We keep getting asked by panel builders for a small open fuse block, one pole per block, for the 10.3 x 38.1 mm Class CC size of cartridge fuse. It's for 30 A and 600 V circuits in dry, closed control cabinets, with air from -25 to 55 °C. They want to join blocks into rows of any length at the bench, by hand, then snap the row onto a standard 35 x 7.5 mm rail. It should come off again with an ordinary screwdriver, and survive somebody leaning on that screwdriver. Some customers have no rail, so it must also go on a flat panel with two M3 screws.

Each end takes a copper wire from 18 to 10 AWG, tightened to 2 N m, or a standard quarter-inch push-on connector (6.35 x 0.8 mm). Those connectors can take 80 N to pull off, and neither the terminal nor the block may come away with them. Fuses are changed with the power off: in with a thumb at no more than 100 N for the whole fuse, out with fingers or a puller. Live metal has to stay 9.5 mm through air and 12.7 mm over surfaces from the rail and from the opposite fuse contact. Keep a block within 100 mm long, 24 mm wide and 40 mm high, and under 50 g.

Plan on 200,000 poles a year. This is a cheap product that gets bought by the box, so every extra piece and every extra minute hurts. We're a plastics moulding and metal stamping shop. Two limits to design around: our moulds only open and shut, with no side cores, and the press line can't coin.

---

## What loads the block

The fuse only presses in lightly. The hard loads come from the installer. Drivers overshoot, so I size for 2.3 N m instead of 2. On an M5 screw that is 2.3 / (0.2 x 0.005) = 2.3 kN of clamp force, held for years in a warm cabinet.

An 80 N pull on a connector 30.1 mm from the middle tries to lever the block off its rail. It pivots on the far lip, so the near lip's catch sees 80 x 47 / 33.5 = 112 N. The screwdriver's torque also twists the block on the rail. Contacts about 17.5 mm apart across the block each take 2300 / 17.5 = 131 N.

## One strip from wire to fuse

The obvious layout is a bought fuse clip screwed to a separate terminal. It puts a screwed joint in the current path at each end, and the clip can turn on its screw. Instead, clip, strap, wire seat and push-on tab are one strip. A 3.5 x 8 screw through the clip's floor only holds it down and presses no contact.

The tab fixes the thickness at 0.8 mm. The strip must also be a spring, so it is tinned phosphor bronze in a spring temper. A soft strip with a steel helper spring would add two pieces a block.

The clip's free seat is 9.75 mm wide against the 10.3 mm cap, so each leg is pushed out 0.28 mm. A leg 8.5 mm wide acts like a cantilever about 10.6 mm long, at 3EI/L³ = 100 N/mm, and presses with about 27 N. The throat above the seat is 8.5 mm wide, so the cap opens each leg 0.9 mm on its way in and then snaps down. Root stress there is about 550 MPa, which is why the temper matters.

The strap is 7 mm wide and narrows to 5.4 mm at the bend reliefs. That leaves 4.3 mm², or 7 A/mm² at 30 A.

Both tabs stand on the same side of the block, so the push-on leads run along one side. This needs the terminal in two hands, with die work for each.

## A wire clamp that doesn't lean on plastic

A thread in the strip itself would have one turn, as M5 has a 0.8 mm pitch. A thread in the resin would carry 2300 / (π x 5 x 7) = 21 MPa for good, and warm resin creeps. So a steel nut sits under each wire seat. Its 10 mm square flange backs the whole 10 mm pressure plate, and the clamp closes through metal only.

The M5 screw is bought with its plate captive. Backed off 3.2 mm for a 10 AWG wire, it still has 3.8 mm in the nut. Four ribs stand 0.2 mm outside the plate, so it can't turn into the tab. The same ribs locate the terminal.

## Holding the rail

A springy foot moulded with the base would save two pieces. But a leaf 2 mm thick and 20 mm long, drawn back 2.2 mm, strains 1.5 x 2 x 2.2 / 20² = 1.7%, close to where glass-filled resin breaks. It would also sit loaded against the rail and creep.

I use two fixed hooks on one edge and a sliding latch with a steel spring on the other. The spring has 0.5 mm wire, 4 mm outside diameter and seven active coils, so its rate is 1.8 N/mm. It presses the latch's heel on the rail with about 5 N, against a block weight of 0.4 N, and needs 8.6 N at full travel.

The latch's nose reaches 1.05 mm behind the lip. Its wings rest on two ledges in the base, so a pull on the block goes from nose to wings to ledges and not into the spring. Rigid cheeks 35.4 mm apart take the twist.

A screwdriver in the latch's tail may lever ten to one, so 20 N in the hand becomes 200 N. Two ribs stop the wings at 2.2 mm of travel and share that load.

## Rows without loose hardware

Multi-pole mouldings need a mould for each length of row, and tie rods need a stock of lengths. Instead each base has two dovetail keys on one side and matching pockets on the other, at a 20 mm pitch. One block slides down over the next until a moulded leaf snaps under a ramp. The leaf is 1 mm thick and 9 mm long and bends 0.47 mm: 1.5 x 1 x 0.47 / 9² = 0.9% strain. A blade from below frees it.

## Undercuts in a mould that only opens and shuts

The base is flame-retardant PBT with 30% glass, which takes up little moisture and keeps its size. The rail hooks and latch ledges face upward under a deck, where a simple mould can't reach. Four windows in the deck let tapered blades of the tool form them, with 3° shut-off faces.

The windows also open a path from live metal to the rail, so the deck's height sets the insulation. At 15.7 mm it stands 12.4 mm above the rail. The screws and nuts end in blind bosses with 1.4 mm floors.

The plinth is cored from below. Solid, 81.5 x 20 x 12.4 mm of this resin would weigh about 32 g before any metal. The side barriers are 1.25 mm thick at the top and 1.6 mm at the deck, with a notch on each side for fingers. Stops 39.3 mm apart at the fuse's axis leave it 0.6 mm at each end.

The latch is glass-filled PA6, which is tougher for its snap tongue. All its pockets open upward, so it also needs only a straight pull.

## Metal pieces at this volume

The terminals run in a progressive die, with bends of 1.6 mm radius or more, twice the thickness, and the clip closed over a mandrel. At 400,000 a year the nuts are cold headed from C10C steel, then pierced, knurled, tapped and zinc plated. The spring is coiled from 304 stainless wire. Both kinds of screw are bought.

## Assembly

All but the latch and its spring go in from above. The nuts are pressed in hot, so that resin sets in their knurls. Then come the terminals, the clip screws, and the terminal screws with their plates. The spring is laid in the latch. The latch enters from below, 3.2 mm inward of its place, and slides out until its tongue snaps behind a peg.

## Check against the brief

- **Size:** met. 84.8 mm long, 87.0 with the latch drawn out; 21.2 mm wide over the keys; 35 mm high. The limits are 100, 24 and 40 mm.
- **Mass:** met, 42 g against 50 g.
- **Insulation:** met through air, with 12.4 mm to the rail and 20 mm between clips, where 9.5 mm is asked. Over surfaces, 12.7 mm is asked: met between clips, which are 20 mm apart even in a straight line; to the rail, to be tested. I estimate about 13 mm by the windows, a thin margin to measure on first mouldings. If it falls short, the deck must rise.
- **Wire range, push-on size, M3 panel screws:** met for bare connectors, with a 6.35 x 0.8 mm tab, and for the M3 screws, with two 3.4 mm holes. Not yet shown for 10 AWG wire, which has 2.7 mm beside the screw's thread and is 2.6 mm thick when solid. The tolerances of ribs, nut and screw have to be added up against that 0.1 mm. Stranded, it is about 2.9 mm and must flatten: to be tested. If either won't go in, the ribs beside the plate must stand farther out. The tab has 8.2 mm free above the screw head, but only about 1.9 mm to the barrier, so insulated connectors are to be tested too. Without coining, its lead-in edge is only rounded by tumbling, so connectors start less easily.
- **Joining by hand:** to be tested. I estimate a 15 N push for each block.
- **On and off the rail:** met for one block, whose latch opens with 8.6 N. Missed for a long row: the latches don't stay open, so they must all be held back at once. The latch needs a detent that holds it drawn back against the spring's 8.6 N, so that one screwdriver can free a row block by block. Its shape has to be worked out, since it must hold that force and yet let go when the latch is pushed; its grip and wear have to be tested, and each latch must be pushed home before the row goes back on, or it won't snap behind the lip.
- **Fuse force:** to be tested. I estimate 33 N an end going in, 66 N in all, and 40 N an end coming out, which may need a puller.
- **2 N m, and 80 N on a connector:** to be tested. I estimate 60 to 100 MPa at the sharp roots of the rail features, against about 130 MPa. On a panel, the block pivots on its far foot, and the two M3 screws hold 80 x 60.2 / 30.1 = 160 N through a 1.4 mm floor.
- **Leaning on the screwdriver:** missed, by my estimate. The wings bear on their ribs at about 55 MPa with 20 N in the hand. Leaning gives more: 50 N would make about 140 MPa, above the resin's 130 MPa, so wings and ribs need larger bearing faces, and then a test.
- **30 A in 55 °C air:** to be tested with clamped wires, missed with push-on connectors. Bronze conducts poorly: the 11 mm of strip from the wire seat to the clip's middle makes about 900 x 0.000115 x 11 / 5.6 = 0.2 W at each end, and the fuse adds about 3 W. A quarter-inch connector is rated about 20 A, so the push-on option misses 30 A. So both end faces of the base must be laser marked "PUSH-ON: FUSE 20 A MAX", in three lines of 2 mm letters, as moulded letters there would be undercuts. A 30 A circuit needs the wire clamp at both ends. Whether push-ons may stop at 20 A is a question for the buyer, still unanswered. Clip force after long heating needs the same test.
- **-25 °C:** to be tested. The pole catch and the latch's tongue bend to about 1% strain, and the resins are more brittle in the cold.
- **Cost:** not costed; pieces, tools and assembly minutes have to be priced before release. The second hand of terminal, the separate latch and the laser marking of each base's two ends are the extras I accept.

Other weak spots remain. Keeping out the wrong fuse is missed: nothing rejects a plain 10 x 38 fuse, so a fuse of lower breaking capacity also fits, and could burst on a heavy short circuit. The stops at one end must form a rejection key that admits only the slimmer tip of a Class CC fuse, which then goes in one way round. The tip's limits have to be taken from the fuse's standard. The clip at that end must also become shorter, and its grip and heating be worked out again, because it ends only 0.5 mm short of the fuse's end, where the key must stand. A finger can reach live metal, so the block belongs only in a closed cabinet, with the power off before a hand goes in. A barrier's thin corner nears its strength at about 50 N.

The model that follows has no rejection key, latch detent or larger bearing faces for the wings yet. All three hold up its release: the key for safety, the detent because the block is sold for rows, and the faces because it must survive somebody leaning on the screwdriver. Nor does it show or note the 20 A mark, which is to be lasered on after moulding and must still be written into the base's specification.

design.py (build123d, millimetres) builds the pieces and their assembly, and ends with product, the parts list, where each made piece names the folder of its shop programs. Its other words: bodies: what moves as one, the first standing still; joins: how the copies of a body hold; joints: a tree, each at 0 in the pose drawn; stops: copies that meet at the end of a range; loops: pins that close a linkage; springs: their two ends; order: each copy with the way it comes from, and how far; show: about six seconds of the product at work; stands: false if it is held, hung or bolted down; mounted: what a wall, door or bench holds; comes_out: pulls right out; limbs: a latch, tab or flap that bends as part of its piece; carries: the load of its use; yearly: how many are made in a year; spec: the ratings, loads, sizes and flows of such a product; tools: tool points with their payload.

FILE: design.py
"""Single-pole modular fuse block, 30 A, 600 V. x runs across the pole, y along the fuse."""
from math import radians, sqrt, tan

from build123d import *


# Base
LENGTH, WIDTH, HEIGHT = 81.5, 20, 35
DRAFT, END_DRAFT, SHUT_OFF = 0.5, 1.5, 3
WALL, FLOOR, WEB, BARRIER, EDGE_R = 1.8, 1.4, 1.3, 1.25, 0.3
CORNER_Y, CORNER_Z, CORNER_R = 5, 3.4, 2.5
NOTCH_Z, NOTCH_FOOT, NOTCH_MOUTH, NOTCH_R = 14.5, 10, 15, 4.5
DECK, SHOULDER_Z, SHOULDER_X = 15.7, 18.2, 7
GUIDE_X, GUIDE_Y, GUIDE_T, GUIDE_Z, GUIDE_LEAD = 5.2, 4.3, 1.6, 21, 0.6
ROOF, KEEL_FOOT, KEEL_ROOT, FOOT_IN, FOOT_OUT, FOOT_R = 3.3, 15, 20, 20.6, 30.8, 0.7
ARCH_Y, ARCH_W, ARCH_H, ARCH_R = 35.7, 4.4, 2.2, 0.8
STOP_GAP, STOP_X, STOP_LEG, STOP_T, STOP_TOP, STOP_R = 39.1, 3.6, 3.9, 1.8, 32.5, 0.5  # holder 10x38
WELL_Y, WELL_X, FLARE_Y, FLARE_X, SCALLOP_R, SCALLOP = 9, 3.4, 12, 5.9, 8, 0.6
SLOT_X, SLOT_Y, SLOT_W, SLOT_L = 5.8, 37.5, 3.2, 2.4
DIMPLE_Y, DIMPLE_R, DIMPLE_DEPTH = 37.5, 5, 0.6
KEY_Y, KEY_W, KEY_OUT, KEY_TOP, KEY_ANGLE, KEY_R = 26.6, 4.3, 1.2, 14.2, 30, 0.2
RAMP_W, RAMP_Z, RAMP_H, RAMP_OUT, RELIEF = 8, 7.4, 4, 1, 0.35
KEY_PLAY, RAMP_PLAY = 0.12, 0.3
CHANNEL_X, CATCH_X, CATCH_T, CATCH_BARB, CATCH_SWING = 6.8, 8.85, 1, 0.75, 3.5
PANEL_HOLE, PANEL_Y = 3.4, 3.5  # for two M3 panel screws
BOSS_Z, CLIP_BOSS, TERMINAL_BOSS, PILOT, NUT_PLAY = 5.9, 7, 11.6, 3, 0.1

# Rail foot
RAIL_RECESS, RAIL_SLOT = 35.4, 1.15  # DIN foot for the IEC 60715 rail 35 x 7.5
CHEEK_FOOT, CHEEK_ROOT, CHEEK_LEAD, GUSSET_L = 7.5, 9.7, 0.8, 4.5
HOOK_X, HOOK_REACH, HOOK_TIP = 5.6, 2, 1.8
LEDGE_X, LEDGE_Y, LEDGE_Z, WING_STOP_X = 6.2, 20.5, 4, 6.8
STIRRUP_Y, STIRRUP_L, PEG_T = 41.2, 2, 1.4

# Rail latch and its spring
LATCH_W, LATCH_END, LATCH_FLOOR, LATCH_PLAY, LATCH_TRAVEL, LATCH_OFFSET = 8, 44, 1, 0.2, 2.2, 3.2
HEEL_IN, NOSE_L, NOSE_TIP, LEAD_IN, WING_X = 0.75, 1.05, 0.3, 1.7, 7.95
TONGUE_W, TONGUE_L, TONGUE_SWING, BARB_H, BARB_L, SLIT = 2.4, 9.5, 3.8, 0.9, 1.7, 1
SPRING_Y, SPRING_D, SPRING_WIRE, SPRING_COILS, SPRING_L, SPRING_FREE = 18.5, 4, 0.5, 7, 8, 10.5

# Terminal: fuse clip (holder 10x38), strap, wire seat and tab in one strip
STRIP, BEND_R, CUT_R, TIE_W, TIE_NICK = 0.8, 1.6, 0.4, 3.8, 0.2
CLIP_Y, CLIP_L, CLIP_FLOOR, FUSE_Z, CAP_D = 14.3, 8.5, 6.2, 25.7, 10.3
LEAN, WRAP, LAND, LIP_R, FLARE = 28, 25, 1.4, 1, 24
OVERHANG, LEG_SWING = 15, 4
TERMINAL_Y, TERMINAL_W, TAB_X, TAB_H = 30.1, 10.2, 5.6, 14.7
TAB_W, TAB_HOLE, TAB_HOLE_DOWN, TAB_CORNER, TAB_BEVEL = 6.35, 1.7, 4.6, 1.1, 0.15  # UL 310 tab 6.35 x 0.8
STRAP_W, STRAP_R, NOTCH_W, CLIP_HOLE, TERMINAL_HOLE = 7, 1, 0.8, 3.7, 5.3

# Terminal nut, pressure plate and screws
THREAD, PITCH, NUT_T, NUT_D, NUT_L = 5, 0.8, 2.5, 8, 7  # M5
PLATE_W, PLATE_T, PLATE_R, RIB_R, RIB_FROM, RIB_SLOPE, CROWN_D, CROWN_H = 10, 1.2, 0.6, 2, 3, 9, 9.2, 0.4
HEAD_D, HEAD_H, HEAD_RIM, DRIVE_ANGLE = 8.2, 3.5, 1.1, 115
DRIVE_W, DRIVE_DEEP, CROSS_L, CROSS_W, CROSS_DEEP, CONE_D = 1.3, 1.6, 5, 1, 2.2, 3.2
PLATE_HOLE, SHANK_L, NECK_D, NECK_L, POINT = 4.6, 10, 4.4, 2.2, 0.5
WIRE_LIFT, LIFT = 3.2, 8  # open for 10 AWG, and off the thread
PAN_D, PAN_H, PAN_RIM, PAN_R, LOBE_D, LOBE_DEEP = 6.1, 2.7, 1.3, 1.6, 3.4, 1.3
CLIP_THREAD, CLIP_PITCH, CLIP_SCREW_L = 3.5, 1.3, 8

SLOPE, END_SLOPE = tan(radians(DRAFT)), tan(radians(END_DRAFT))
UNDER_DECK, SPAN = DECK - FLOOR, TERMINAL_Y - CLIP_Y
RAIL_Y, SEAT_Z = RAIL_RECESS / 2, ROOF - RAIL_SLOT
HEEL_Y, PEG_Y, SPRING_Z = RAIL_Y - HEEL_IN, SPRING_Y + SPRING_L, LATCH_FLOOR + SPRING_D / 2 + 0.1
TONGUE_Y, POCKET_X = PEG_Y + PEG_T, SPRING_D / 2 + LATCH_PLAY
WING_Y, TAIL_Y = LEDGE_Y - LATCH_PLAY, STIRRUP_Y - LATCH_TRAVEL - LATCH_PLAY
LEG = [(90 + LEAN, BEND_R), (-LEAN - WRAP, BEND_R), (WRAP + OVERHANG, CAP_D / 2), (-OVERHANG - FLARE, BEND_R)]  # root, waist, seat, throat
RIB_DROP = (PLATE_W / sqrt(2) - PLATE_R * (sqrt(2) - 1) - RIB_FROM) * tan(radians(RIB_SLOPE))
PLATE_Z = DECK + STRIP + RIB_DROP
ENDS = SIDES = (-1, 1)
DOWN = (Align.CENTER, Align.CENTER, Align.MAX)


def side(z):
    """x of the outer face at height z."""
    return WIDTH / 2 - z * SLOPE


def inside(z):
    """x of a barrier's inner face at height z."""
    return side(HEIGHT) - BARRIER - (HEIGHT - z) * SLOPE


def end_face(z):
    """y of the end face at height z."""
    return LENGTH / 2 - (z - ROOF) * END_SLOPE


def both_ways(half):
    """An outline from its half on the positive side of the first axis."""
    return [*half, *((-u, v) for u, v in reversed(half))]


def lower_edge():
    """Keel, rail channel and foot, from the middle to one end."""
    return [(KEEL_FOOT / 2, 0), (KEEL_ROOT / 2, ROOF), (FOOT_IN - 0.2, ROOF), (FOOT_IN, 0), (FOOT_OUT, 0), (FOOT_OUT + 0.2, ROOF), (LENGTH / 2, ROOF)]


def well_plan():
    half = both_ways([(inside(DECK), FLARE_Y), (FLARE_X, FLARE_Y), (WELL_X, WELL_Y)])
    return [*half, *((-x, -y) for x, y in half)]


def dovetail(x, y, play=0):
    """Plan of a key that stands on the face at x."""
    sunk, out = 0.4, KEY_OUT + play
    root, tip = (KEY_W / 2 + play + (u - KEY_OUT) * tan(radians(KEY_ANGLE)) for u in (-sunk, out))
    return [(x - sunk, y - root), (x + out, y - tip), (x + out, y + tip), (x - sunk, y + root)]


def hanging(plan, top, bottom, draft=DRAFT):
    """A plan drawn at the top, which narrows downward by the draft."""
    with BuildPart() as body:
        add(plan)
        extrude(amount=top - bottom, taper=draft)
        mirror(about=Plane.XY.offset(top / 2), mode=Mode.REPLACE)
    return body.part


def slab(x0, x1, y0, y1, top, bottom, draft=DRAFT):
    """A hanging rectangle."""
    with BuildSketch() as plan:
        with Locations(((x0 + x1) / 2, (y0 + y1) / 2)):
            Rectangle(x1 - x0, y1 - y0)
    return hanging(plan.sketch, top, bottom, draft)


def shell():
    """The two barriers on their solid plinth."""
    brow = end_face(HEIGHT - CORNER_Z)
    upper_edge = [(brow, HEIGHT - CORNER_Z), (brow - CORNER_Y, HEIGHT), (NOTCH_MOUTH / 2, HEIGHT), (NOTCH_FOOT / 2, NOTCH_Z)]
    with BuildPart() as body:
        with BuildSketch(Plane.YZ) as outline:
            Polygon(*both_ways(lower_edge() + upper_edge), align=None)
            fillet([v for v in outline.vertices() if v.Y > DECK and abs(v.X) > NOTCH_MOUTH], CORNER_R)
            fillet([v for v in outline.vertices() if v.Y > DECK and abs(v.X) < NOTCH_MOUTH], NOTCH_R)
            fillet(outline.vertices().group_by(Axis.Y)[0], FOOT_R)
        extrude(amount=WIDTH, both=True)
        with BuildSketch(Plane.XZ):
            Polygon(*both_ways([(side(z), z) for z in (0, HEIGHT + 1)]), align=None)
            Polygon(*both_ways([(inside(z), z) for z in (DECK, HEIGHT + 1)]), align=None, mode=Mode.SUBTRACT)
        extrude(amount=LENGTH, both=True, mode=Mode.INTERSECT)
        flanks = [f for f in body.faces() if abs(f.normal_at().X) > 0.99]
        fillet([e for f in flanks for e in f.edges() if e.center().Z > DECK + 1], EDGE_R)
    return body.part


def coring():
    """The room under the deck, round the well, the dovetail pockets' backs and the bosses. All bosses end above the arches."""
    with BuildSketch() as bosses:
        SlotCenterToCenter(2 * CLIP_Y, CLIP_BOSS, rotation=90)
        Rectangle(WEB, 2 * TERMINAL_Y)
        with GridLocations(0, 2 * TERMINAL_Y, 1, 2):
            Circle(TERMINAL_BOSS / 2)
    with BuildSketch() as nut_seats:
        with GridLocations(0, 2 * TERMINAL_Y, 1, 2):
            RectangleRounded(PLATE_W + 2 * WEB, PLATE_W + 2 * WEB, PLATE_R + WEB)
    with BuildPart() as room:
        with BuildSketch():
            Rectangle(WIDTH - 2 * WALL, LENGTH - 2 * WALL)
            with BuildSketch(mode=Mode.SUBTRACT):
                Polygon(*well_plan(), align=None)
                offset(amount=WEB, kind=Kind.INTERSECTION)
            with Locations(*[(-WIDTH / 2, end * KEY_Y) for end in ENDS]):
                Rectangle(2 * (KEY_OUT + FLOOR), KEY_W + 2 * FLOOR, mode=Mode.SUBTRACT)
        extrude(amount=UNDER_DECK, taper=DRAFT)
        add([hanging(bosses.sketch, UNDER_DECK, BOSS_Z), hanging(nut_seats.sketch, UNDER_DECK, UNDER_DECK - NUT_T)], mode=Mode.SUBTRACT)
    return room.part


def well():
    """The central well. Its floor follows the keel, and a scallop thins the wall behind the ramp."""
    with BuildSketch() as plan:
        Polygon(*well_plan(), align=None)
    with BuildSketch() as scallop:
        with Locations((inside(DECK) + SCALLOP - SCALLOP_R, 0)):
            Circle(SCALLOP_R)
    with BuildPart() as room:
        add(hanging(plan.sketch, DECK, 0))
        add(hanging(scallop.sketch, DECK, RAMP_Z + FLOOR))
        with BuildSketch(Plane.YZ):
            Polygon(*both_ways([(KEEL_FOOT / 2 - 1, FLOOR), (WELL_Y - 0.5, ROOF + FLOOR), (CLIP_Y, ROOF + FLOOR), (CLIP_Y, HEIGHT)]), align=None)
        extrude(amount=WIDTH, both=True, mode=Mode.INTERSECT)
        with BuildSketch():  # the wall steps in behind the pole catch
            with Locations((-WIDTH / 2, 0)):
                Rectangle(WIDTH - 2 * (CHANNEL_X - FLOOR), NOTCH_FOOT + 2 * FLOOR)
        extrude(amount=NOTCH_Z, taper=DRAFT, mode=Mode.SUBTRACT)
    return room.part


def fuse_stops():
    """Four L-shaped ribs on the barriers."""
    x0, x1, y0, y1 = STOP_X, side(HEIGHT) - 0.5, STOP_GAP / 2, STOP_GAP / 2 + STOP_LEG
    with BuildPart() as stops:  # alike at both ends: with no Class CC rejection key, plain 10 x 38 fuses fit too
        with BuildSketch(Plane.XY.offset(DECK)):
            Polygon((x0, y0), (x0 + STOP_T, y0), (x0 + STOP_T, y1 - STOP_T), (x1, y1 - STOP_T), (x1, y1), (x0, y1), align=None)
        extrude(amount=STOP_TOP - DECK, taper=DRAFT)
        fillet([e for e in stops.edges() if e.length > WIDTH / 2 and e.center().X < SHOULDER_X], STOP_R)
        fillet(stops.edges().group_by(Axis.Z)[-1], EDGE_R)
        mirror(about=Plane.YZ)
        mirror(about=Plane.XZ)
    return stops.part


def plate_guides():
    """Four ribs at each terminal. They locate it, and keep the pressure plate from turning into the tab."""
    with BuildPart() as ribs:
        with BuildSketch(Plane.XY.offset(DECK)):
            with Locations(*[(GUIDE_X, TERMINAL_Y + end * GUIDE_Y) for end in ENDS]):
                Rectangle(WIDTH / 2 - GUIDE_X - 1, GUIDE_T, align=(Align.MIN, Align.CENTER))
        extrude(amount=GUIDE_Z - DECK, taper=DRAFT)
        chamfer(ribs.edges().group_by(Axis.Z)[-1].group_by(Axis.X)[0], GUIDE_LEAD)
        mirror(about=Plane.YZ)
        mirror(about=Plane.XZ)
    return ribs.part


def rail_cheeks():
    """Rigid cheeks at both edges of the rail, which take a tug on a wire and the screwdriver's torque. Those at +y are also the latch's ledges."""
    with BuildPart() as cheeks:
        add(slab(LEDGE_X, WIDTH / 2, RAIL_Y, LEDGE_Y, LEDGE_Z, 0))
        chamfer(cheeks.edges().group_by(Axis.Z)[0].sort_by(Axis.Y)[0], CHEEK_LEAD)
        add(slab(WIDTH / 2 - WALL, WIDTH / 2, LEDGE_Y - 1, FOOT_IN + 1, ROOF, 0))
        face = -RAIL_Y + (UNDER_DECK - SEAT_Z) * SLOPE
        add([slab(HOOK_X, WIDTH / 2, face - WALL, face, UNDER_DECK, 0), slab(HOOK_X, HOOK_X + FLOOR, face - GUSSET_L, face, UNDER_DECK, 0)])
        with BuildSketch(Plane.XZ):
            Polygon(*both_ways([(CHEEK_FOOT, 0), (CHEEK_ROOT, ROOF), (CHEEK_ROOT, UNDER_DECK)]), align=None)
        extrude(amount=LENGTH, both=True, mode=Mode.INTERSECT)
        mirror(about=Plane.YZ)
    return cheeks.part


def wing_stops():
    """Two ribs on the side walls end the latch's travel at its wings, and take the leverage of the screwdriver."""
    face = WING_Y + LATCH_TRAVEL - (UNDER_DECK - BOSS_Z) * SLOPE
    with BuildPart() as ribs:
        add(slab(WING_STOP_X, WIDTH / 2 - WEB, face, face + WALL, UNDER_DECK, ROOF))
        mirror(about=Plane.YZ)
    return ribs.part


def rail_hooks():
    """Two fixed hooks behind the lip at -y. Their seats slope, so that the block can be tilted on."""
    with BuildPart() as hooks:
        with BuildSketch(Plane.YZ.offset(HOOK_X + 0.1)):
            Polygon((-RAIL_Y - 1, 0), (HOOK_REACH - RAIL_Y - 0.5, 0), (HOOK_REACH - RAIL_Y, HOOK_TIP), (-RAIL_Y, SEAT_Z), (-RAIL_Y - 1, SEAT_Z), align=None)
        extrude(amount=WIDTH)
        with BuildSketch(Plane.XZ):
            Polygon((0, 0), (CHEEK_FOOT, 0), (inside(1), 1), (inside(ROOF), ROOF), (0, ROOF), align=None)
        extrude(amount=LENGTH, mode=Mode.INTERSECT)
        mirror(about=Plane.YZ)
    return hooks.part


def windows():
    """Openings in the deck, through which tapered blades of the mould form the hooks' seats and the ledges."""
    with BuildPart() as blades:
        for x, y0, y1, z in ((HOOK_X, -RAIL_Y, HOOK_REACH - RAIL_Y, HOOK_TIP), (LEDGE_X, RAIL_Y, LEDGE_Y, LEDGE_Z)):
            grow = (DECK - z) * tan(radians(SHUT_OFF))
            add(slab(x - grow, WIDTH / 2, y0 - grow, y1 + grow, DECK, z, SHUT_OFF))
        with BuildSketch(Plane.XZ):
            Polygon(*both_ways([(inside(z), z) for z in (0, DECK)]), align=None)
        extrude(amount=LENGTH, both=True, mode=Mode.INTERSECT)
        mirror(about=Plane.YZ)
    return blades.part


def stirrup_gap():
    """The room over the stirrup's bar."""
    return slab(-LATCH_W / 2 - LATCH_PLAY, LATCH_W / 2 + LATCH_PLAY, LENGTH / 2 - WEB, LATCH_END, ROOF, WEB)


def keys():
    """Two dovetail keys and the locking ramp, for the next pole."""
    with BuildPart() as key:
        with BuildSketch():
            Polygon(*dovetail(WIDTH / 2, KEY_Y), align=None)
        extrude(amount=KEY_TOP, taper=DRAFT)
        fillet(key.faces().sort_by(Axis.X)[-1].edges().sort_by(Axis.Z)[1:], KEY_R)
        mirror(about=Plane.XZ)
        with BuildSketch(Plane.XZ):
            Polygon((side(0) - RELIEF, RAMP_Z), (side(RAMP_Z) + RAMP_OUT, RAMP_Z), (side(RAMP_Z + RAMP_H), RAMP_Z + RAMP_H), align=None)
        extrude(amount=RAMP_W / 2, both=True)
    return key.part


def lower_cuts():
    """Dovetail pockets, the relief under the ramp, and the arches and the gate at the latch's end."""
    with BuildPart() as cuts:
        with BuildSketch(Plane.XZ):
            Polygon(*both_ways([(LATCH_W / 2 + LATCH_PLAY + 0.1, 0), (LATCH_W / 2 + LATCH_PLAY, BOSS_Z + LATCH_PLAY)]), align=None)
        extrude(amount=-LENGTH)
        with BuildSketch(Plane.YZ):
            Polygon((ARCH_Y, 0), (STIRRUP_Y, 0), (STIRRUP_Y, WEB), (LENGTH / 2 - 0.1, BOSS_Z + 1), (ARCH_Y + 1, BOSS_Z + 1), align=None)
        extrude(amount=WIDTH, both=True, mode=Mode.INTERSECT)
        with BuildSketch():
            for end in ENDS:
                Polygon(*dovetail(-WIDTH / 2, end * KEY_Y, KEY_PLAY), align=None)
        extrude(amount=KEY_TOP, taper=DRAFT)
        with BuildSketch(Plane.XZ):
            x = WIDTH / 2 - RELIEF
            Polygon((x - RELIEF, 0), (x + 2 * RAMP_OUT, 0), (x + 2 * RAMP_OUT, RAMP_Z), (x + RAMP_Z * SLOPE, RAMP_Z), (x, FLOOR), align=None)
        extrude(amount=RAMP_W / 2, both=True)
        with BuildSketch(Plane.YZ):
            with Locations((ARCH_Y, ROOF)):
                RectangleRounded(ARCH_W, 2 * ARCH_H, ARCH_R)
        extrude(amount=WIDTH, both=True)
    return cuts.part


def make_base():
    with BuildPart() as base:
        add(shell())
        add([coring(), well()], mode=Mode.SUBTRACT)

        # Fuse stops, blended into the barriers
        add(fuse_stops())
        roots = [e for e in base.edges() if e.length > WIDTH / 2 and abs(abs(e.center().Y) - STOP_GAP / 2 - STOP_LEG) < STOP_T + EDGE_R]
        fillet([e for e in roots if abs(e.center().X) > SHOULDER_X and DECK + 1 < e.center().Z < STOP_TOP], STOP_R)

        # Keys, guides, and the shoulders beside the wire entries
        add([keys(), plate_guides()])
        with BuildSketch(Plane.XY.offset(DECK)):
            with GridLocations(2 * SHOULDER_X + WALL, 2 * end_face(DECK) - WEB, 2, 2):
                Rectangle(WALL, WEB)
        extrude(amount=SHOULDER_Z - DECK, taper=END_DRAFT)
        fillet([e for e in base.edges().filter_by(Axis.X).filter_by_position(Axis.Z, DECK, DECK) if abs(e.center().Y) > end_face(HEIGHT) and e.length > SHOULDER_X], EDGE_R)

        # Rail foot, the latch's stops, the peg for its spring, and the stirrup that carries its tail
        stirrup_x = LATCH_W / 2 + WALL
        add([rail_cheeks(), wing_stops(), slab(-stirrup_x, stirrup_x, LENGTH / 2 - WALL, STIRRUP_Y + STIRRUP_L, ROOF, 0) - stirrup_gap(),
             slab(-SPRING_D / 2, SPRING_D / 2, PEG_Y, TONGUE_Y, BOSS_Z, LATCH_FLOOR + EDGE_R)])
        add([windows(), lower_cuts()], mode=Mode.SUBTRACT)
        add(rail_hooks())

        # The next pole's ramp runs in a channel and bends a leaf aside, whose barb locks under it; a blade frees it from below
        add(slab(-WIDTH, -CHANNEL_X, -NOTCH_FOOT / 2, NOTCH_FOOT / 2, NOTCH_Z, 0), mode=Mode.SUBTRACT)
        with BuildSketch():
            root, tip = -NOTCH_FOOT / 2 - 1, RAMP_W / 2
            Polygon((CATCH_T - CATCH_X, root), (CATCH_T - CATCH_X, tip), (-CATCH_X - CATCH_BARB, tip), (-CATCH_X - CATCH_BARB, tip - 1), (-CATCH_X, 0), (-CATCH_X, root), align=None)
        extrude(amount=RAMP_Z - RAMP_PLAY, taper=DRAFT)

        # Blind holes for the clip screws and the nuts, square seats for the nuts' flanges, and the panel holes
        deep, seat = DECK - BOSS_Z - FLOOR, PLATE_W + 2 * NUT_PLAY
        for y, hole in ((CLIP_Y, PILOT), (TERMINAL_Y, NUT_D)):
            with Locations(*[(0, end * y, DECK) for end in ENDS]):
                Cone(hole / 2 - (deep - NUT_T) * SLOPE, hole / 2 + NUT_T * SLOPE, deep, align=DOWN, mode=Mode.SUBTRACT)
        with Locations(*[(0, end * CLIP_Y, DECK) for end in ENDS]):
            Cone(PILOT / 2, CLIP_HOLE / 2, POINT, align=DOWN, mode=Mode.SUBTRACT)
        with BuildSketch(mode=Mode.PRIVATE) as seats:
            with GridLocations(0, 2 * TERMINAL_Y, 1, 2):
                RectangleRounded(seat, seat, PLATE_R)
        add(hanging(seats.sketch, DECK, DECK - NUT_T), mode=Mode.SUBTRACT)
        with GridLocations(0, 2 * PANEL_Y, 1, 2):
            Cylinder(PANEL_HOLE / 2, 2 * ROOF, mode=Mode.SUBTRACT)

        # Two slots and a dimple in the deck at each wire entry
        with BuildSketch(Plane.XY.offset(DECK)):
            with GridLocations(2 * SLOT_X, 2 * SLOT_Y, 2, 2):
                RectangleRounded(SLOT_W, SLOT_L, EDGE_R)
        extrude(amount=-FLOOR, mode=Mode.SUBTRACT)
        with Locations(*[(0, end * DIMPLE_Y, DECK - DIMPLE_DEPTH + DIMPLE_R) for end in ENDS]):
            Sphere(DIMPLE_R, mode=Mode.SUBTRACT)
    return base.part


def latch_pockets():
    """The latch's rooms that open upward: over the nose, for the spring, round the tongue, and for a screwdriver."""
    root = TONGUE_Y + TONGUE_L
    with BuildSketch() as slit:
        Polygon(*both_ways([(POCKET_X, TONGUE_Y - SLIT), (POCKET_X, root), (TONGUE_W / 2, root), (TONGUE_W / 2, TONGUE_Y)]), align=None)
    with BuildPart() as pockets:
        add(slab(-WIDTH / 2, WIDTH / 2, CLIP_Y, HEEL_Y, BOSS_Z, SEAT_Z))
        add(slab(-POCKET_X, POCKET_X, SPRING_Y, root, BOSS_Z, LATCH_FLOOR))
        add(hanging(slit.sketch, BOSS_Z, 0))
        add(slab(WEB - LATCH_W / 2, LATCH_W / 2 - WEB, TAIL_Y, LATCH_END - FLOOR, BOSS_Z, WEB + LATCH_PLAY + LATCH_FLOOR))
    return pockets.part


def make_rail_latch():
    """Sliding catch, drawn in the base's frame. Its heel presses on the rail's edge, its nose lies behind the lip, and its wings rest on the ledges."""
    tip, nose_x, tail_z = HEEL_Y - NOSE_L, LEDGE_X - LATCH_PLAY, WEB + LATCH_PLAY
    with BuildSketch() as plan:
        Polygon(*both_ways([(nose_x, CLIP_Y), (nose_x, WING_Y), (LATCH_W / 2, WING_Y + 1), (LATCH_W / 2, LATCH_END)]), align=None)
    with BuildPart() as latch:
        add([hanging(plan.sketch, BOSS_Z, 0), slab(-WING_X, WING_X, tip, WING_Y, BOSS_Z, LEDGE_Z + LATCH_PLAY)])
        with BuildSketch(Plane.YZ):
            Polygon((tip, SEAT_Z - NOSE_TIP), (tip + LEAD_IN, 0), (TAIL_Y, 0), (TAIL_Y, tail_z), (LATCH_END, tail_z), (LATCH_END, BOSS_Z), (tip, BOSS_Z), align=None)
        extrude(amount=WIDTH, both=True, mode=Mode.INTERSECT)
        add(latch_pockets(), mode=Mode.SUBTRACT)

        # The tongue's barb snaps behind the base's peg and keeps the latch in
        with BuildSketch(Plane.YZ):
            with Locations((TONGUE_Y, LATCH_FLOOR)):
                Polygon((0, 0), (BARB_L, 0), (EDGE_R, BARB_H), (0, BARB_H), align=None)
        extrude(amount=TONGUE_W / 2, both=True)
    return latch.part


def make_latch_spring():
    with BuildPart() as spring:
        with BuildSketch():
            Circle(SPRING_D / 2)
            Circle(SPRING_D / 2 - SPRING_WIRE, mode=Mode.SUBTRACT)
        extrude(amount=SPRING_L)
    return spring.part


def make_line_terminal():
    """Fuse clip, strap, wire seat and tab in one piece, so that the current crosses no joint. The origin lies under the terminal screw."""
    root, back = BEND_R - TAB_X, CLIP_L / 2 - SPAN
    with BuildPart() as terminal:
        # Clip, whose free seat is 0.55 narrower than the fuse's cap
        with BuildSketch(Plane.XZ.offset(SPAN)):
            with BuildLine():
                run = Line((0, STRIP / 2), (CLIP_FLOOR / 2, STRIP / 2))
                for angle, radius in LEG:
                    arc = JernArc(run @ 1, run % 1, radius + STRIP / 2, angle)
                    run = Line(arc @ 1, arc @ 1 + (arc % 1) * LAND)
            trace(line_width=STRIP)
        extrude(amount=CLIP_L / 2, both=True)
        fillet(terminal.faces().sort_by(Axis.Z)[-1].edges().sort_by(SortBy.LENGTH)[:2], LIP_R)
        mirror(about=Plane.YZ)

        # Strap and wire seat
        with BuildSketch() as plan:
            RectangleRounded(TERMINAL_W, TERMINAL_W, CUT_R)
            Rectangle(STRAP_W, -back, align=(Align.CENTER, Align.MAX))
            fillet(plan.vertices().sort_by_distance((0, -TERMINAL_W / 2))[:2], STRAP_R)
            with Locations((root, 0)):
                Rectangle(TERMINAL_W, TAB_W, align=(Align.MAX, Align.CENTER), mode=Mode.SUBTRACT)
            with Locations(*[(root + STRIP / 2 - 1, s * (TAB_W + NOTCH_W) / 2) for s in SIDES], *[(s * ((CLIP_FLOOR - STRIP) / 2 + 1), back + NOTCH_W / 2) for s in SIDES]):
                SlotOverall(2, NOTCH_W, mode=Mode.SUBTRACT)  # bend reliefs
        extrude(amount=STRIP)
        for y, d in ((0, TERMINAL_HOLE), (-SPAN, CLIP_HOLE)):
            with Locations((0, y)):
                Cylinder(d / 2, 2 * STRIP, mode=Mode.SUBTRACT)
        with Locations((0, back - CLIP_L)):  # where it was cut from the carrier
            Box(TIE_W, 2 * TIE_NICK, 2 * STRIP, mode=Mode.SUBTRACT)

        # Quick-connect tab
        with BuildPart() as tab:
            with BuildSketch(Plane.XZ):
                with BuildLine():
                    arc = JernArc((root, STRIP / 2), (-1, 0), BEND_R + STRIP / 2, -90)
                    Line(arc @ 1, (-TAB_X - STRIP / 2, TAB_H))
                trace(line_width=STRIP)
            extrude(amount=TAB_W / 2, both=True)
            top = tab.faces().sort_by(Axis.Z)[-1]
            chamfer(top.edges().filter_by(Axis.Y), TAB_BEVEL, TAB_CORNER, reference=top)  # this press has no coining station: tumbling only rounds the tip
            with BuildSketch(Plane.YZ):
                with Locations((0, TAB_H - TAB_HOLE_DOWN)):
                    Circle(TAB_HOLE / 2)
                with Locations(*[(s * TAB_W / 2, TAB_H) for s in SIDES]):
                    RegularPolygon(TAB_CORNER, 4)
            extrude(amount=-WIDTH, mode=Mode.SUBTRACT)
    return terminal.part


def make_load_terminal():
    """The other hand, so that both tabs stand by the same barrier."""
    return mirror(make_line_terminal(), Plane.XZ)


def make_terminal_nut():
    """Its flange is as large as the pressure plate, so that the wire is clamped between metals only. Its knurled shank is melted into the base."""
    with BuildPart() as nut:
        with BuildSketch():
            RectangleRounded(PLATE_W, PLATE_W, PLATE_R)
        extrude(amount=-NUT_T)
        Cylinder(NUT_D / 2, NUT_L, align=DOWN)
        chamfer(nut.edges().sort_by(Axis.Z)[0], EDGE_R)
        Hole(THREAD / 2)
    return nut.part


def make_pressure_plate():
    """The bought terminal screw's hardened wire clamp, captive on its neck. Four diagonal ribs dip toward the corners and bite the wire."""
    with BuildPart() as plate:
        Box(PLATE_W + 2, PLATE_W + 2, PLATE_T, align=(Align.CENTER, Align.CENTER, Align.MIN))
        for radius, mode in ((RIB_R + PLATE_T, Mode.ADD), (RIB_R, Mode.SUBTRACT)):
            with BuildPart(mode=mode):
                with PolarLocations(RIB_FROM, 4, start_angle=45):
                    with Locations(Pos(Z=PLATE_T) * Rot(Y=90 + RIB_SLOPE) * Pos(X=-RIB_R)):
                        Cylinder(radius, PLATE_W, align=(Align.CENTER, Align.CENTER, Align.MIN))
                split(bisect_by=Plane.XY.offset(PLATE_T), keep=Keep.BOTTOM)
        with Locations((0, 0, PLATE_T + CROWN_H)):
            Cone(CROWN_D / 2 + CROWN_H, CROWN_D / 2 - CROWN_H, 2 * CROWN_H, align=DOWN)
        with BuildSketch():
            RectangleRounded(PLATE_W, PLATE_W, PLATE_R)
            Circle(PLATE_HOLE / 2, mode=Mode.SUBTRACT)
        extrude(amount=2 * PLATE_T, both=True, mode=Mode.INTERSECT)
    return plate.part


def make_terminal_screw():
    """Bought M5 terminal screw with a slot and cross drive. Its thread is rolled after the pressure plate is on."""
    with BuildPart() as screw:
        with BuildSketch(Plane.XZ):
            with BuildLine():
                EllipticalCenterArc((0, HEAD_RIM), HEAD_D / 2, HEAD_H - HEAD_RIM, arc_size=90)
                Polyline((0, HEAD_H), (0, -SHANK_L), (THREAD / 2 - POINT, -SHANK_L), (THREAD / 2, POINT - SHANK_L), (THREAD / 2, -NECK_L),
                         (NECK_D / 2, -NECK_L), (NECK_D / 2, 0), (HEAD_D / 2 - EDGE_R, 0), (HEAD_D / 2, EDGE_R), (HEAD_D / 2, HEAD_RIM))
            make_face()
        revolve(axis=Axis.Z)
        with Locations((0, 0, HEAD_H)):
            Box(HEAD_D + 1, DRIVE_W, 2 * DRIVE_DEEP, mode=Mode.SUBTRACT)
            Box(CROSS_L, CROSS_W, 2 * CROSS_DEEP, mode=Mode.SUBTRACT)
            Box(CROSS_W, CROSS_L, 2 * CROSS_DEEP, mode=Mode.SUBTRACT)
            Cone(CROSS_W / 2, CONE_D / 2, CROSS_DEEP, align=DOWN, mode=Mode.SUBTRACT)
    return screw.part


def make_clip_screw():
    """Bought pan-head screw for plastics, with a six-lobe drive. It only holds the terminal down, and presses no contact."""
    crown = (LOBE_D / 2 + EDGE_R, PAN_H)
    with BuildPart() as screw:
        with BuildSketch(Plane.XZ):
            with BuildLine():
                RadiusArc((PAN_D / 2, PAN_RIM), crown, -PAN_R)
                Polyline(crown, (0, PAN_H), (0, -CLIP_SCREW_L), (CLIP_THREAD / 2 - POINT, -CLIP_SCREW_L), (CLIP_THREAD / 2, POINT - CLIP_SCREW_L),
                         (CLIP_THREAD / 2, 0), (PAN_D / 2, 0), (PAN_D / 2, PAN_RIM))
            make_face()
        revolve(axis=Axis.Z)
        with BuildSketch(Plane.XY.offset(PAN_H)):
            Circle(LOBE_D / 2)
            with PolarLocations(0.53 * LOBE_D, 6):
                Circle(0.17 * LOBE_D, mode=Mode.SUBTRACT)
        extrude(amount=-LOBE_DEEP, mode=Mode.SUBTRACT)
    return screw.part


if __name__ == "__main__":
    nut, clip_screw, plate, terminal_screw = make_terminal_nut(), make_clip_screw(), make_pressure_plate(), make_terminal_screw()
    assembly = Compound(children=[
        Location((0, 0, 0)) * make_base(),  # Base-1
        Location((0, 0, 0)) * make_rail_latch(),  # Rail latch-1
        Location((0, SPRING_Y, SPRING_Z), (-90, 0, 0)) * make_latch_spring(),  # Latch spring-1
        *[Location((0, end * TERMINAL_Y, DECK)) * nut for end in ENDS],  # Terminal nut
        Location((0, -TERMINAL_Y, DECK)) * make_load_terminal(),  # Load terminal-1
        Location((0, TERMINAL_Y, DECK)) * make_line_terminal(),  # Line terminal-1
        *[Location((0, end * CLIP_Y, DECK + STRIP)) * clip_screw for end in ENDS],  # Clip screw
        *[Location((0, end * TERMINAL_Y, PLATE_Z)) * plate for end in ENDS],  # Pressure plate
        *[Location((0, end * TERMINAL_Y, PLATE_Z + PLATE_T + CROWN_H), (0, 0, DRIVE_ANGLE)) * terminal_screw for end in ENDS],  # Terminal screw
    ])

UP = [0, 0, 1]
TERMINALS = [(1, -1, "Load terminal"), (2, 1, "Line terminal")]
NUTS = ["Terminal nut-1", "Terminal nut-2"]
SEMS = {"bought": f"SEMS terminal screw M{THREAD} x {SHANK_L}, slot and cross, with captive square wire clamp {PLATE_W} x {PLATE_W} hardened to 42 HRC", "finish": "zinc steel"}
LEGS = [{"name": f"{hand} leg {n}", "of": f"{name}-1", "axis": [0, s, 0], "range": [0, LEG_SWING], "at": [s * CLIP_FLOOR / 2, end * CLIP_Y, DECK + STRIP / 2],
         "box": [[s * CLIP_FLOOR - CLIP_FLOOR / 2, -end * SPAN - CLIP_L / 2 - 0.1, -1], [s * CLIP_FLOOR + CLIP_FLOOR / 2, -end * SPAN + CLIP_L / 2 + 0.1, HEIGHT - DECK]]}
        for n, end, name in TERMINALS for hand, s in zip(("left", "right"), SIDES)]
CATCH = {"name": "pole catch", "of": "Base-1", "axis": [0, 0, -1], "range": [0, CATCH_SWING], "at": [CATCH_T / 2 - CATCH_X, -NOTCH_FOOT / 2, RAMP_Z / 2],
         "box": [[-WIDTH / 2, 0.1 - NOTCH_FOOT / 2, -1], [-CHANNEL_X - 0.5, RAMP_W / 2 + 0.1, RAMP_Z]]}
TONGUE = {"name": "latch tongue", "of": "Rail latch-1", "axis": [1, 0, 0], "range": [0, TONGUE_SWING], "at": [0, TONGUE_Y + TONGUE_L, LATCH_FLOOR / 2],
          "box": [[-TONGUE_W / 2 - 0.1, TONGUE_Y - 0.1, -1], [TONGUE_W / 2 + 0.1, TONGUE_Y + TONGUE_L - 0.1, SPRING_Z]]}
product = {
    "name": "Modular fuse block, one pole, 30 A 600 V",
    "yearly": 200000,
    "pieces": {
        "Base": {"folder": "base", "material": "PBT-GF30 V0", "finish": "#2b2a30 plastic"},
        "Rail latch": {"folder": "rail_latch", "material": "PA6-GF30 V0", "finish": "#2b2a30 plastic"},
        "Latch spring": {"folder": "latch_spring", "material": "stainless steel 304", "finish": "stainless steel"},
        **{name: {"folder": name.lower().replace(" ", "_"), "material": "phosphor bronze", "finish": "tin"} for _, _, name in TERMINALS},
        "Terminal nut": {"folder": "terminal_nut", "material": "cold-heading steel C10C", "finish": "zinc steel",
                         "threads": [{"male": False, "d": THREAD, "pitch": PITCH, "from": [0, 0, 0], "to": [0, 0, -NUT_L]}]},
        "Pressure plate": {**SEMS, "material": "steel C45"},
        "Terminal screw": {**SEMS, "material": "bolt steel 23MnB4", "threads": [{"male": True, "d": THREAD, "pitch": PITCH, "from": [0, 0, -NECK_L], "to": [0, 0, -SHANK_L]}]},
        "Clip screw": {"bought": f"thread-forming screw for plastics {CLIP_THREAD} x {CLIP_SCREW_L}, six-lobe pan head {PAN_D} (WN 5452)", "material": "bolt steel 23MnB4", "finish": "zinc steel",
                       "threads": [{"male": True, "d": CLIP_THREAD, "pitch": -CLIP_PITCH, "from": [0, 0, 0], "to": [0, 0, -CLIP_SCREW_L]}]},
    },
    "joins": [[nut, "Base-1", "press"] for nut in NUTS],  # pressed in hot, so that the resin sets in their knurls
    "bodies": {"frame": ["Base-1"], "latch": ["Rail latch-1"],
               **{f"screw {n}": [f"Terminal screw-{n}"] for n in (1, 2)}, **{f"plate {n}": [f"Pressure plate-{n}"] for n in (1, 2)}},
    "joints": [
        {"name": "rail latch", "type": "slide", "on": "frame", "moves": "latch", "at": [0, SPRING_Y, SPRING_Z], "axis": [0, 1, 0], "range": [0, LATCH_TRAVEL]},
        *[{"name": f"screw {n}", "type": "screw", "on": "frame", "moves": f"screw {n}", "at": [0, end * TERMINAL_Y, DECK], "axis": UP,
           "pitch": PITCH, "range": [0, 360 * LIFT / PITCH], "comes_out": True} for n, end, _ in TERMINALS],
        # A plate hangs on its screw's neck with end play, rocks on a wire, and runs between the base's guides
        *[{"name": f"plate {n}", "type": "slide", "on": "frame", "moves": f"plate {n}", "at": [0, end * TERMINAL_Y, PLATE_Z], "axis": UP,
           "range": [0, LIFT], "comes_out": True} for n, end, _ in TERMINALS],
    ],
    "stops": [{"joint": "rail latch", "at": at, "between": [part, "Base-1"]} for at, part in ((0, "latch tongue"), (LATCH_TRAVEL, "Rail latch-1"))],  # barb on peg, wings on their ribs
    "loops": [{"between": [f"plate {n}", f"screw {n}"], "at": [0, end * TERMINAL_Y, PLATE_Z], "axis": UP} for n, end, _ in TERMINALS],
    "springs": [{"copy": "Latch spring-1", "from": ["latch", [0, SPRING_Y, SPRING_Z]], "to": ["frame", [0, PEG_Y, SPRING_Z]]}],
    "limbs": [*LEGS, CATCH, TONGUE],
    "order": [
        {"put": ["Base-1"]},
        {"put": NUTS, "from": UP, "travel": 30},
        {"put": ["Load terminal-1", "Line terminal-1"], "from": UP, "travel": 25},
        {"put": ["Clip screw-1", "Clip screw-2"], "from": UP, "travel": 30},
        *[{"put": [f"Terminal screw-{n}", f"Pressure plate-{n}"], "from": UP, "travel": 30} for n in (1, 2)],
        {"group": "catch", "steps": [{"put": ["Rail latch-1"]}, {"put": ["Latch spring-1"], "from": UP, "travel": 8}]},
        {"put": ["@catch"], "path": [[0, -LATCH_OFFSET, 0], [0, 0, -10]]},
    ],
    "show": [
        {"move": {"rail latch": LATCH_TRAVEL}, "seconds": 0.6}, {"move": {"rail latch": 0}, "seconds": 0.2},
        {"move": {f"screw {n}": 360 * WIRE_LIFT / PITCH for n in (1, 2)}, "seconds": 2.1}, {"move": {f"screw {n}": 0 for n in (1, 2)}, "seconds": 2.1},
        {"move": {limb["name"]: LEG_SWING for limb in LEGS}, "seconds": 0.7}, {"move": {limb["name"]: 0 for limb in LEGS}, "seconds": 0.3},
    ],
    "stands": False, "mounted": ["Base-1"],
    "carries": [{"on": [f"{name}-1" for _, _, name in TERMINALS], "newtons": 70}],  # a fuse being pressed in
    "spec": {
        "volts": 600, "amps": 30, "hz": 60, "ka": 200, "watts_lost": 1.2, "cooling": "natural air", "ip": 0, "grams": 42,  # open type, for a closed panel
        "size": [LENGTH / 2 + LATCH_END, WIDTH + KEY_OUT, HEIGHT],
        "mates": [["Base-1", "DIN foot", [0, 0, ROOF], [0, 0, -1]], ["Line terminal-1", "holder 10x38", [0, 0, FUSE_Z], [0, 1, 0]]],
        "swap": {"pull": UP, "grip": "Base-1", "release": "rail latch", "live": False, "tools": True},  # a screwdriver draws the latch back by its tail
        "loads": [*[{"joint": f"screw {n}", "newton_metres": 2.3} for n in (1, 2)],
                  *[{"on": f"{name}-1", "newtons": 80, "way": UP, "at": [-TAB_X - STRIP / 2, end * TERMINAL_Y, DECK + TAB_H]}  # a receptacle pulled off, with the screw tight
                    for _, end, name in TERMINALS]],
    },
}
